Subject: Vacuum chamber for our small coating machines

We build small evaporation and sputtering machines for laboratories and optics shops, and need a vacuum chamber, open at the top and loaded from above. We expect to take 60 a year. It is a mid-priced product: cost matters, but a leaking chamber costs us more.

The work hangs from our lid and needs a clear space 400 mm across and 300 mm deep below the lid face. The chamber may fill 600 x 600 mm in plan and 600 mm in height, and weigh 40 kg. Pump and valves may sit outside that space on any free side.

Our lid is flat underneath and comes with an FKM O-ring, 456.06 x 5.33 mm. Four M6 screws on 350 x 504 mm locate it. Two frame rails, 480 mm apart inside, carry the chamber. Each has four 9 mm holes for M6 screws at 135 mm pitch; the rows are 504 mm apart. The rails stay cool. Nothing may stand above the lid face.

Connections are ISO-K 100 for a 250 l/s turbo pump with gate valve (250 N together), KF25 for the gauge and the 16 m³/h roughing pump, and KF16 for venting and argon. We need 120 l/s left in the chamber, 0.1 mbar within 5 minutes, and a base pressure of 10⁻⁶ mbar. Total leakage may be 10⁻⁸ mbar l/s.

It sees argon plasma, coating vapour, dry nitrogen and bakes at 150 °C. Operators wipe it out with alcohol between batches, without tools. Flakes must not fall into the pump, nor vapour reach it directly. People lean on valves: allow 200 N sideways, 120 mm out from the chamber wall, or a 400 N knock at a side port's face.

The maker is a general vacuum fabricator with machining, sheet-metal, welding and finishing shops, and suppliers for castings, forgings, pressings, spinnings, tube and heat treatment.

---

**What the air, the bake and the operator ask**

The outside air presses at 1.013 bar. On the lid, out to the middle of the seal, that is 0.1013 × π × 235² ≈ 17.6 kN. The same air pushes up on the bottom, so it adds no load to the rails. The lean on a valve gives 200 N × 120 mm = 24 N·m at the wall, more than the knock. I hold stresses to 115 MPa, about two thirds of the cold proof strength of 304L.

**1. A round barrel, not a box**

A box just 400 mm square and 300 mm deep inside needs walls of about 6 mm and a floor of about 9 mm round its pump hole. With its top plate it passes 40 kg before any port is fitted. A cylinder carries the air in compression: 0.1013 × 227 / 4 ≈ 6 MPa in a 4 mm wall.

All pieces are 304L. It welds gas-tight, stands the bake and takes a polish that wipes clean.

**2. The lid's O-ring sets the bore**

The ring is stretched onto a groove wall of 465 mm, 2% over its own 456.06 mm, so it stays in place with the lid off. A 450 mm bore leaves 7.5 mm of metal inside the groove. The groove is 7.2 wide and 4 deep. The stretched cord, about 5.28 mm thick, is squeezed 24% and fills 76% of the groove. The lid comes down metal to metal, so groove depth alone sets the squeeze.

A channel 1.5 wide and 1 deep runs from the groove's air side to the plate's edge, so helium can reach the seal for testing.

**3. An 8 mm top plate that can slide on its rails**

The plate is 530 mm square. Eight millimetres leaves 4 mm under the groove. A 15 mm plate would add nearly 7 kg and use up the mass allowance.

Eight countersunk M6 screws keep the lid face clear. In a 150 °C bake the end screws, 323 mm from the centre, move 323 × 17 × 10⁻⁶ × 130 ≈ 0.7 mm. Countersunk heads cannot float in the plate, so the screws slide in the 9 mm rail holes, which give 1.5 mm, with nuts on disc springs.

**4. The wall is sized by elbows, not by air**

At 4 mm the shell's ideal elastic collapse pressure is 2.6 E (t/D)^2.5 / (L/D) ≈ 46 bar, with L = 363 mm for barrel, skirt and a third of the dish. At 2 mm it would still be about 8. The push on a valve decides. I estimate 93 MPa beside a port at 4 mm; bending goes with the square of thickness, so 3 mm would see about 165 MPa. Each side port therefore has a 40 mm boss, but it bears on the wall only above and below its hole. At its sides it stands up to 0.6 mm clear, so a sideways push enters through the weld round the 36 mm hole. The wall stress must be worked out for that before release; if it is too high, the boss has to be shaped to the wall.

**5. A dished bottom with the pump in the middle**

A flat floor with a central pump hole needs about 11 mm, so 12 mm plate and some 14 kg. The dish is spun from 5 mm sheet and weighs about 10 kg. It also has no corner at the wall to hold flakes. Its crown radius is 360 mm and its knuckle 70 mm. Even where spinning thins the knuckle to 3.5 mm, its stress would be only 1.32 × 0.1013 × 360 / (2 × 3.5) ≈ 7 MPa, the 1.32 being for the knuckle's shape.

A side pump port would hang 250 N off the thin wall. With the pump's weight 200 mm out that is 50 N·m, twice the valve load. On the bottom the weight hangs straight, but everything that falls heads for the pump.

**6. Keeping flakes and vapour out of the pump**

The 104 x 2 mm pump tube stands 30 mm above the floor, so what slides down the dish stops at it. A 180 mm baffle sits 35 mm above the rim on three legs. The opening under it, π × 100 × 35, is 1.4 times the area of the 100 mm bore. The steepest straight line in past its edge and over the rim falls 35 mm in 40. It meets the far side of the tube 88 mm below the rim, while the pump starts 130 mm below, so vapour has no direct path there. Slits of about 0.3 mm beside the leg tabs remain. They start 78.7 mm from the axis, so the steepest line through them falls 35 mm in 28.7 and meets the tube 122 mm below the rim, above the pump. From 71 mm it would reach 167 mm down, into the pump.

Flakes that gather round the tube would need a vacuum cleaner. A loose tray, spun from 1 mm sheet, therefore lies on the dish and catches them between 90 and 180 mm from the axis. Its hole clears the legs, which reach out 88 mm, and its inner wall ends just below the tube's rim. The gap between wall and baffle, π × 180 × 38 mm ≈ 215 cm², passes about 2490 l/s. Counted as one more opening in series, it takes the pumping speed from 145 to 137 l/s.

The baffle lifts off by hand, and the tray after it. Both lie below the full-bore part of the chamber, as do the tabs, so they take no work space.

**7. Side ports between the rails**

The ports face along the rails, and their seal faces lie 264.7 mm from the axis, just inside the plate's edge. The gauge is on one side, with a KF25 port for a relief valve 75 mm above it; roughing, vent and argon are opposite, 75 mm apart, so the gauge reads out of the incoming flow. The weakest neck, on the KF16 ports, sees 200 × 102 / 537 ≈ 38 MPa.

**8. No trapped gas**

Every joint that holds vacuum is one unbroken TIG weld on that side; the butt welds go through the full wall. The other vacuum joints have at most stitches outside, so their crevices stay open to air and to helium. The tray touches the dish only at its outer edge, so the space under it stays open at the hole.

**Making 60 a year**

- **Top plate:** laser blank, bored for the shell. Face, groove and holes are cut after welding, so distortion is machined away.
- **Shell:** laser-cut strip, rolled and seam welded. Port holes come after rolling, so they do not distort.
- **Bottom:** spun over a mandrel, which avoids press tools. The tube hole and weld edge are turned afterwards.
- **Pump tube:** sawn from stock tube.
- **Pump flange and KF ports:** turned from bar.
- **Baffle and legs:** laser cut from one 2 mm sheet and tumbled.
- **Flake tray:** spun from 1 mm sheet and trimmed, with its edges rounded for the hand.
- **Bought parts:** only the relief valve named under the trade-offs, with its KF25 clamp and centring ring. The customer mounts the chamber with eight M6 countersunk screws, nuts and disc springs.

**Assembly**

1. Seat the shell in the top plate's counterbore while it is still an open ring that gives. Weld inside, stitch outside.
2. Weld in the five side ports from inside.
3. Weld the pump flange to its tube, the tube into the dish, and the legs to the tube, while the dish is open and easy to reach.
4. Butt weld the dish to the shell.
5. Stress relieve at 400 °C, then machine the lid face, groove and holes.
6. Polish, passivate, wash and rinse.
7. Lay in the tray and then the baffle, blank off and test with helium.

**Check against the brief**

- **Work space, 400 x 300 mm:** met; the full 450 mm bore runs 331 mm deep, and port ends intrude only 0.3 mm.
- **Envelope, 600 x 600 x 600 mm:** met; 530 x 530 x 542 mm.
- **Mass, 40 kg:** met; 33.3 kg without the relief valve.
- **Lid, rails and port standards:** met; the 458 mm barrel leaves 11 mm to each rail, and the mounting screws' heads lie below the lid face.
- **Pump weight, 250 N:** met; 250 / 641 mm² ≈ 0.4 MPa in the tube, and under 2% of the air's 16 kN on the dish.
- **Side loads:** met in the port necks; the 93 MPa in the wall is an estimate, to be worked out again for the push through the weld alone, then tested.
- **120 l/s in the chamber:** estimated at 137 l/s with the tray in, to be tested.
- **0.1 mbar in 5 minutes:** 65 l × 9.2 / 4.4 l/s ≈ 2.3 minutes before line losses; to be tested.
- **Base pressure and leakage:** to be tested; I set the helium pass limit at 10⁻⁹ mbar l/s.
- **150 °C bake:** movement is provided for; sealing afterwards is to be tested.
- **Flakes and vapour:** met; falling flakes stay out of the tube, and every straight line past the baffle's edge or through the slits beside the tabs ends on the tube's wall, above the pump.
- **Cleaning without tools, gases and alcohol:** met; baffle and tray lift out by hand, the tray with the flakes it has caught, and every surface is bare 304L. The baffle is wiped before it is lifted, and a cloth then covers the tube's mouth until the tray is out, so that no flakes drop into the pump. Below the legs' shoulders nothing centres the tray: it can slide 2.3° round the crown, about 13 mm at its wall, before its edge meets the knuckle. The operator therefore centres it by eye round the legs. Flakes may still slip past its wall, more of them the further it sits off centre; they stop at the tube and are picked up with a damp cloth.
- **Cost:** not costed.

**Trade-offs I accept**

- The raised tube rim keeps the floor from draining, so the chamber is rinsed mouth down, with baffle and tray out.
- The thin plate needs a fixture that supports it while the seal face is cut.
- Stress relief at 400 °C removes only the peaks.
- Lid screws may enter 7 mm at most, to clear the rails. The chamber is hoisted by its fitted lid, not by eyes in those holes.
- The body is not rated for internal pressure, yet nitrogen or argon left running could build it up under the screwed lid. A relief valve therefore has its own side port above the gauge; a tee at the vent port would put the vent valve so far out that a lean on it overloads the wall. Protection is still missed until the valve is chosen: it must pass both gas lines at full flow, and the customer has to give those flows. Any flow beyond what a KF25 valve passes needs a restrictor in its line.

The model that follows has the relief valve's port but not the valve. I won't release the chamber without it.

design.py (build123d, millimetres) builds the pieces and their assembly, and ends with product, the parts list, where each made piece names the folder of its shop programs. Its other words: joins: how the copies of a body hold; order: each copy with the way it comes from, and how far; stands: false if it is held, hung or bolted down; mounted: what a wall, door or bench holds; part_of: the larger machine; carries: the load of its use; yearly: how many are made in a year; spec: the ratings, loads, sizes and flows of such a product; fills: oil, gas, sand, potting or vacuum in a vessel, not drawn.

FILE: design.py
"""Welded 304L vacuum chamber: square top flange, rolled shell with five side ports, dished bottom with a shielded pump port."""
from math import asin, cos, degrees, radians, sqrt, tan

from build123d import *


BORE = 450
WALL = 4
SHELL_H = 300

FLANGE_SIDE, FLANGE_T = 530, 8
CORNER_R, HAND_EDGE = 2, 0.5  # the chamber is carried by this plate
SEAT_D, SEAT_DEPTH, SEAT_LEAD = BORE + 2 * WALL + 1, 2, 1  # counterbore with a lead-in that draws the rolled shell round
GROOVE_ID, GROOVE_W, GROOVE_DEPTH = 465, 7.2, 4  # for the lid's O-ring, AS568-387 (456.06 x 5.33): 2% stretch, 24% squeeze
LEAK_W, LEAK_DEPTH = 1.5, 1  # helium test channel from the far edge to the air side of the O-ring
EDGE = 0.3  # edge break
ROW_Y = FLANGE_SIDE / 2 - 13
BOLTS_A_ROW, BOLT_PITCH = 4, 135
# ISO 10642 M6 screws, heads sunk clear of the lid. The plate grows 0.7 at the end screws in a bake:
# they pass through 9 mm holes in the machine's rails, and slide there with nuts on disc springs
BOLT_D, SINK_D = 6.6, 14
LID_PITCH = 350
LID_THREAD = 6  # M6 for the screws that locate and hold the lid, 7 deep at most; the chamber is hoisted by its lid

BOTTOM_T = 5  # thicker than the shell, as spinning thins knuckle and skirt
SKIRT, SKIRT_TAPER = 25, 10  # straight rim under the butt weld, tapered outside to the shell's wall
CROWN_R, KNUCKLE_R = 360, 70

# Pump port, ISO-K 100 (ISO 1609), with grooves for claws and for a collar flange's retaining ring
ISO_D, ISO_T = 130, 12
ISO_RECESS_D, ISO_RECESS_DEPTH = 102, 4.5
CLAW_ID, CLAW_OD, CLAW_DEPTH = 115, 125, 2
RING_WIRE, RING_Z = 3, 5
TUBE_D, TUBE_WALL, TUBE_L, TUBE_SEAT_DEPTH = 104, 2, 122, 4
TUBE_BORE = TUBE_D - 2 * TUBE_WALL
TUBE_SEAT_D = TUBE_D + 0.6
TUBE_HOLE_D = TUBE_D + 0.2  # in the crown, bored to suit the tube
UPSTAND = 30  # of the tube over the floor: what slides down the dish stops at it

# Baffle that roofs the pump's mouth; it lies over the tabs of three legs on the tube and lifts off for cleaning
BAFFLE_D, BAFFLE_T, BAFFLE_GAP = 180, 2, 35
LEGS, LEG_R, LEG_W, FOOT_L, HEEL = 3, 82, 12, 15, 4  # so far out that no straight line through the tabs' slots reaches the pump
TAB_W, TAB_H, TAB_LEAD, TAB_PLAY = 6, 8, 2, 0.6

# Loose tray that catches flakes on the dish; its hole, as wide as the baffle, lifts clear of the legs
TRAY_D, TRAY_T, TRAY_LIFT, TRAY_WALL = 360, 1, 16, 15  # lift of the hole's edge over the dish's lowest point, and wall round the hole

# Level side ports (ISO 2861): KF25 for gauge, relief valve and roughing line, KF16 for vent and process gas
KF25 = {"rim": 40, "recess": 26.2, "neck": 28, "bore": 22}
KF16 = {"rim": 30, "recess": 17.2, "neck": 20, "bore": 15}
KF_RIM_T, KF_BACK_ANGLE, KF_RECESS_DEPTH, NECK_R = 3, 15, 2.5, 1
KF_L, PORT_HOLE_D, SPIGOT_PLAY = 40, 36, 0.2
BOSS_D, BOSS_L = 40, 8  # weld boss, spreads a push on gauge or valve into the wall
SPOT_D, SPOT_DEPTH = BOSS_D + 1, 0.3  # flats above and below the hole that set the boss square
PORT_RISE, PORT_PITCH = 70, 75  # over the girth weld, and from clamp to clamp

CROWN_ANGLE = degrees(asin((BORE / 2 - KNUCKLE_R) / (CROWN_R - KNUCKLE_R)))
DISH_DEPTH = CROWN_R - (CROWN_R - KNUCKLE_R) * cos(radians(CROWN_ANGLE))
BOTTOM_H = DISH_DEPTH + SKIRT
HOLE_RISE = CROWN_R - sqrt(CROWN_R**2 - (TUBE_HOLE_D / 2) ** 2)
TUBE_Z = ISO_T - TUBE_SEAT_DEPTH
RIM_Z = TUBE_Z + TUBE_L
BOTTOM_Z = RIM_Z - UPSTAND - HOLE_RISE
SHELL_Z = BOTTOM_Z + BOTTOM_H
FLANGE_Z = SHELL_Z + SHELL_H - SEAT_DEPTH
HEIGHT = FLANGE_Z + FLANGE_T
ON_BASE = (Align.CENTER, Align.CENTER, Align.MIN)


def port_face(side, row):
    """A KF port's seal face in the shell's frame; its normal points into the chamber."""
    return Plane((side * (BORE / 2 - SPOT_DEPTH + KF_L), 0, PORT_RISE + row * PORT_PITCH), x_dir=(0, 1, 0), z_dir=(-side, 0, 0))


# The gauge sits across the chamber from the three lines, out of their flow
PORTS = {"Gauge port": port_face(1, 0), "Roughing port": port_face(-1, 0), "Vent port": port_face(-1, 1), "Gas port": port_face(-1, 2), "Relief port": port_face(1, 1)}
PORT_HOLES = [face.offset(KF_L - WALL - SPOT_DEPTH) for face in PORTS.values()]


def make_top_flange():
    with BuildPart() as flange:
        Box(FLANGE_SIDE, FLANGE_SIDE, FLANGE_T, align=ON_BASE)
        chamfer(flange.edges().filter_by(Plane.XY), HAND_EDGE)
        with BuildSketch():
            RectangleRounded(FLANGE_SIDE, FLANGE_SIDE, CORNER_R)
        extrude(amount=FLANGE_T, mode=Mode.INTERSECT)
        Hole(BORE / 2)
        Cylinder(SEAT_D / 2, SEAT_DEPTH, align=ON_BASE, mode=Mode.SUBTRACT)
        chamfer(flange.faces().sort_by(Axis.Z)[0].inner_wires()[0].edges(), SEAT_LEAD)
        face = Plane.XY.offset(FLANGE_T)
        with BuildSketch(face):
            Circle(GROOVE_ID / 2 + GROOVE_W)
            Circle(GROOVE_ID / 2, mode=Mode.SUBTRACT)
        extrude(amount=-GROOVE_DEPTH, mode=Mode.SUBTRACT)
        chamfer(flange.edges().filter_by(GeomType.CIRCLE).group_by(Axis.Z)[-1], EDGE)
        with BuildSketch(face), Locations((0, (GROOVE_ID + GROOVE_W) / 2)):
            Rectangle(LEAK_W, (FLANGE_SIDE - GROOVE_ID) / 2, align=(Align.CENTER, Align.MIN))
        extrude(amount=-LEAK_DEPTH, mode=Mode.SUBTRACT)
        with Locations(face):
            with GridLocations(BOLT_PITCH, 2 * ROW_Y, BOLTS_A_ROW, 2):
                CounterSinkHole(BOLT_D / 2, SINK_D / 2, counter_sink_angle=90)
            with GridLocations(LID_PITCH, 2 * ROW_Y, 2, 2):
                Hole(LID_THREAD / 2)
    return flange.part


def make_shell():
    with BuildPart() as shell:  # its lengthwise butt weld is polished flush
        Cylinder(BORE / 2 + WALL, SHELL_H, align=ON_BASE)
        Hole(BORE / 2)
        with Locations(*[-hole for hole in PORT_HOLES]):
            CounterBoreHole(PORT_HOLE_D / 2, SPOT_D / 2, SPOT_DEPTH, depth=2 * WALL)
    return shell.part


def dish_line(out=0):
    """Crown, knuckle and skirt as (radius, height), so far outside the inner face."""
    with BuildLine() as line:
        crown = CenterArc((0, CROWN_R), CROWN_R + out, -90, CROWN_ANGLE)
        knuckle = JernArc(crown @ 1, crown % 1, KNUCKLE_R + out, 90 - CROWN_ANGLE)
        Line(knuckle @ 1, (BORE / 2 + out, BOTTOM_H))
    return line.wire()


def make_dished_bottom():
    inner, outer = dish_line(), dish_line(BOTTOM_T)
    with BuildPart() as bottom:
        with BuildSketch(Plane.XZ):
            with BuildLine():
                add([inner, outer])
                Line(inner @ 0, outer @ 0)
                Line(inner @ 1, outer @ 1)
            make_face()
            skirt = BORE / 2 + BOTTOM_T
            Polygon((skirt, BOTTOM_H - SKIRT_TAPER), (skirt, BOTTOM_H), (BORE / 2 + WALL, BOTTOM_H), align=None, mode=Mode.SUBTRACT)
        revolve(axis=Axis.Z)
        Hole(TUBE_HOLE_D / 2)
    return bottom.part


def make_pump_tube():
    with BuildPart() as tube:
        Cylinder(TUBE_D / 2, TUBE_L, align=ON_BASE)
        Hole(TUBE_BORE / 2)
    return tube.part


def make_pump_flange():
    with BuildPart() as flange:
        Cylinder(ISO_D / 2, ISO_T, align=ON_BASE)
        Hole(TUBE_BORE / 2)
        Cylinder(ISO_RECESS_D / 2, ISO_RECESS_DEPTH, align=ON_BASE, mode=Mode.SUBTRACT)
        back = Plane.XY.offset(ISO_T)
        with Locations(back):
            Hole(TUBE_SEAT_D / 2, TUBE_SEAT_DEPTH)
        rims = flange.edges().filter_by(GeomType.CIRCLE).group_by(Axis.Z)
        chamfer(rims[0] + rims[-1], EDGE)
        with BuildSketch(back):
            Circle(CLAW_OD / 2)
            Circle(CLAW_ID / 2, mode=Mode.SUBTRACT)
        extrude(amount=-CLAW_DEPTH, mode=Mode.SUBTRACT)
        with Locations((0, 0, RING_Z)):
            Torus(ISO_D / 2, RING_WIRE / 2, mode=Mode.SUBTRACT)
    return flange.part


def make_flake_tray():
    """A shallow cone with a wall round its hole; only its outer edge touches the dish."""
    inner, outer, top = BAFFLE_D / 2, TRAY_D / 2, TRAY_LIFT + TRAY_WALL
    edge = CROWN_R - sqrt(CROWN_R**2 - outer**2)
    slope = (edge - TRAY_LIFT) / (outer - inner)
    upright = TRAY_T * sqrt(1 + slope**2)  # the sloping sheet's thickness, measured upright
    with BuildPart() as tray:
        with BuildSketch(Plane.XZ):
            Polygon((inner, TRAY_LIFT), (outer, edge), (outer, edge + upright),
                    (inner + TRAY_T, TRAY_LIFT + slope * TRAY_T + upright), (inner + TRAY_T, top), (inner, top), align=None)
        revolve(axis=Axis.Z)
    return tray.part


def make_baffle_plate():
    with BuildPart() as plate:
        with BuildSketch():
            Circle(BAFFLE_D / 2)
            with PolarLocations(LEG_R, LEGS):
                Rectangle(TAB_W + TAB_PLAY, BAFFLE_T + TAB_PLAY, mode=Mode.SUBTRACT)
        extrude(amount=BAFFLE_T)
    return plate.part


def leg_outline():
    """Foot on the tube, shoulders, tab and the nose that hooks on the rim, as (radius, height over the rim)."""
    inner, outer, foot, nose = LEG_R - LEG_W / 2, LEG_R + LEG_W / 2, TUBE_D / 2, TUBE_BORE / 2
    tab_in, tab_out, top = LEG_R - TAB_W / 2, LEG_R + TAB_W / 2, BAFFLE_GAP + TAB_H
    tab = [(tab_out, BAFFLE_GAP), (tab_out, top - TAB_LEAD), (tab_out - TAB_LEAD, top),
           (tab_in + TAB_LEAD, top), (tab_in, top - TAB_LEAD), (tab_in, BAFFLE_GAP)]
    return [(foot, -FOOT_L), (foot + HEEL, -FOOT_L), (outer, BAFFLE_GAP - HEEL), (outer, BAFFLE_GAP), *tab,
            (inner, BAFFLE_GAP), (nose, HEEL), (nose, 0), (foot, 0)]


def make_baffle_leg():
    with BuildPart() as leg:
        with BuildSketch(Plane.XZ):
            Polygon(*leg_outline(), align=None)
        extrude(amount=BAFFLE_T / 2, both=True)
    return leg.part


def kf_outside(kf):
    """Rim, clamp cone, neck, 45 degree flare, boss and weld spigot as (radius, height over the seal face)."""
    rim, neck, boss, spigot = kf["rim"] / 2, kf["neck"] / 2, BOSS_D / 2, (PORT_HOLE_D - SPIGOT_PLAY) / 2
    root, shoulder = KF_RIM_T + (rim - neck) * tan(radians(KF_BACK_ANGLE)), KF_L - WALL
    return [(rim, 0), (rim, KF_RIM_T), (neck, root), (neck, shoulder - BOSS_L - (boss - neck)),
            (boss, shoulder - BOSS_L), (boss, shoulder), (spigot, shoulder), (spigot, KF_L)]


def kf_port(kf):
    with BuildPart() as port:
        with BuildSketch(Plane.XZ):
            Polygon((0, 0), *kf_outside(kf), (0, KF_L), align=None)
        revolve(axis=Axis.Z)
        fillet(port.edges().filter_by(GeomType.CIRCLE).group_by(SortBy.RADIUS)[0], NECK_R)
        Hole(kf["bore"] / 2)
        Cylinder(kf["recess"] / 2, KF_RECESS_DEPTH, align=ON_BASE, mode=Mode.SUBTRACT)
        chamfer(port.edges().filter_by(GeomType.CIRCLE).group_by(Axis.Z)[0], EDGE)
    return port.part


def make_gauge_port():
    return kf_port(KF25)


def make_vent_port():
    return kf_port(KF16)


def mouth(port, inside=0):
    """A point on a KF port's axis, in the product's frame."""
    return list(PORTS[port].offset(inside).origin + (0, 0, SHELL_Z))


def outward(port):
    return list(-PORTS[port].z_dir)


if __name__ == "__main__":
    kf25, kf16, leg, on_shell = make_gauge_port(), make_vent_port(), make_baffle_leg(), Location((0, 0, SHELL_Z))
    assembly = Compound(children=[
        Location((0, 0, FLANGE_Z)) * make_top_flange(),  # Top flange-1
        on_shell * make_shell(),  # Shell-1
        Location((0, 0, BOTTOM_Z)) * make_dished_bottom(),  # Dished bottom-1
        Location((0, 0, TUBE_Z)) * make_pump_tube(),  # Pump tube-1
        Location((0, 0, 0)) * make_pump_flange(),  # Pump flange-1
        on_shell * PORTS["Gauge port"].location * kf25,  # Gauge port-1
        on_shell * PORTS["Roughing port"].location * kf25,  # Roughing port-1
        on_shell * PORTS["Vent port"].location * kf16,  # Vent port-1
        on_shell * PORTS["Gas port"].location * kf16,  # Gas port-1
        on_shell * PORTS["Relief port"].location * kf25,  # Relief port-1
        Location((0, 0, BOTTOM_Z)) * make_flake_tray(),  # Flake tray-1
        Location((0, 0, RIM_Z + BAFFLE_GAP)) * make_baffle_plate(),  # Baffle plate-1
        *[Location((0, 0, RIM_Z), (0, 0, i * 360 / LEGS)) * leg for i in range(LEGS)],  # Baffle leg
    ])

STEEL = "stainless steel 304L"
MACHINED = {"material": STEEL, "finish": "stainless steel"}
POLISHED = {"material": STEEL, "finish": "brushed stainless steel", "inside": "polished stainless steel"}
PIECES = {
    "Top flange": {"folder": "top_flange", **MACHINED},
    "Shell": {"folder": "shell", **POLISHED},
    "Dished bottom": {"folder": "dished_bottom", **POLISHED},
    "Pump tube": {"folder": "pump_tube", **MACHINED},
    "Pump flange": {"folder": "pump_flange", **MACHINED},
    "Gauge port": {"folder": "gauge_port", **MACHINED},
    "Roughing port": {"folder": "gauge_port", **MACHINED},
    "Vent port": {"folder": "vent_port", **MACHINED},
    "Gas port": {"folder": "vent_port", **MACHINED},
    "Relief port": {"folder": "gauge_port", **MACHINED},
    "Flake tray": {"folder": "flake_tray", **MACHINED},
    "Baffle plate": {"folder": "baffle_plate", **MACHINED},
    "Baffle leg": {"folder": "baffle_leg", **MACHINED},
}
BAFFLE_LEGS = [f"Baffle leg-{i + 1}" for i in range(LEGS)]

product = {
    "name": "Cylindrical stainless vacuum chamber",
    "yearly": 60,
    "part_of": "vacuum coating machine",  # which brings the lid, its O-ring, the screws, valves and pump
    "stands": False,
    "mounted": ["Top flange-1"],  # hangs between two rails of the frame
    "pieces": PIECES,
    "joins": [  # TIG, each seam unbroken on the vacuum side; beads and stitches are not drawn
        ["Pump flange-1", "Pump tube-1", "weld"],
        ["Pump tube-1", "Dished bottom-1", "weld"],
        *[[f"{port}-1", "Shell-1", "weld"] for port in PORTS],
        ["Dished bottom-1", "Shell-1", "weld"],  # butt weld through the wall, polished flush inside and blended outside
        ["Shell-1", "Top flange-1", "weld"],  # with twelve stitches outside
        *[[leg, "Pump tube-1", "weld"] for leg in BAFFLE_LEGS],  # on one side only, so that no gas is shut in
        ["Flake tray-1", "Dished bottom-1", "rests"],
        *[["Baffle plate-1", leg, "rests"] for leg in BAFFLE_LEGS],
    ],
    "order": [  # the shell goes into its seat while it is still an open ring that gives
        {"put": ["Top flange-1"]},
        {"put": ["Shell-1"], "from": [0, 0, -1], "travel": 50},
        *[{"put": [f"{port}-1"], "from": outward(port), "travel": 30} for port in PORTS],
        {"group": "bottom", "steps": [
            {"put": ["Pump flange-1"]},
            {"put": ["Pump tube-1"], "from": [0, 0, 1], "travel": 20},
            {"put": ["Dished bottom-1"], "from": [0, 0, 1], "travel": 50},  # on spacers that set the upstand
            {"put": BAFFLE_LEGS, "from": [0, 0, 1], "travel": 30},  # tacked with their tabs in a slotted jig
        ]},
        {"put": ["@bottom"], "from": [0, 0, -1], "travel": 50},
        {"put": ["Flake tray-1"], "from": [0, 0, 1], "travel": 450},
        {"put": ["Baffle plate-1"], "from": [0, 0, 1], "travel": 400},
    ],
    "fills": [{"in": "Shell-1", "of": "vacuum", "litres": 65}],  # held by shell, bottom and ports together under the machine's lid
    "carries": [{"on": ["Pump flange-1"], "newtons": 250}],  # gate valve and turbo pump
    "spec": {
        "size": [FLANGE_SIDE, FLANGE_SIDE, HEIGHT],
        "grams": 33300,
        "mates": [
            ["Pump flange-1", "ISO-K100 flange", [0, 0, 0], [0, 0, -1]],
            *[[f"{port}-1", "KF25 flange", mouth(port), outward(port)] for port in ("Gauge port", "Roughing port", "Relief port")],
            *[[f"{port}-1", "KF16 flange", mouth(port), outward(port)] for port in ("Vent port", "Gas port")],
            ["Top flange-1", "lid face with groove for O-ring 456 x 5.33", [0, 0, HEIGHT], [0, 0, 1]],
            ["Top flange-1", f"holes {BOLT_PITCH}"],
            ["Top flange-1", f"M{LID_THREAD}"],
        ],
        "vacuum": [f"{name}-1" for name in PIECES] + BAFFLE_LEGS[1:],
        "mbar": 1e-6,
        "bake_c": 150,
        "range_c": [15, 150],
        "meets": ["Ar plasma", "N2"],
        "loads": [
            {"in": "Shell-1", "bar": -1},
            {"in": "Dished bottom-1", "bar": -1},
            *[{"on": f"{port}-1", "newtons": 400, "way": [0, 1, 0], "at": mouth(port)} for port in PORTS],  # a knock
        ],
        "flows": [
            {"of": "air", "in": [0, 0, FLANGE_Z], "out": [0, 0, 1], "bore": TUBE_BORE},
            {"of": "air", "in": [0, 0, FLANGE_Z], "out": mouth("Roughing port", 1), "bore": KF25["bore"]},
            {"of": "nitrogen", "in": [0, 0, FLANGE_Z], "out": mouth("Relief port", 1), "bore": KF25["bore"]},
            {"of": "nitrogen", "in": mouth("Vent port", 1), "out": [0, 0, FLANGE_Z], "bore": KF16["bore"]},
            {"of": "argon", "in": mouth("Gas port", 1), "out": [0, 0, FLANGE_Z], "bore": KF16["bore"]},
        ],
    },
}
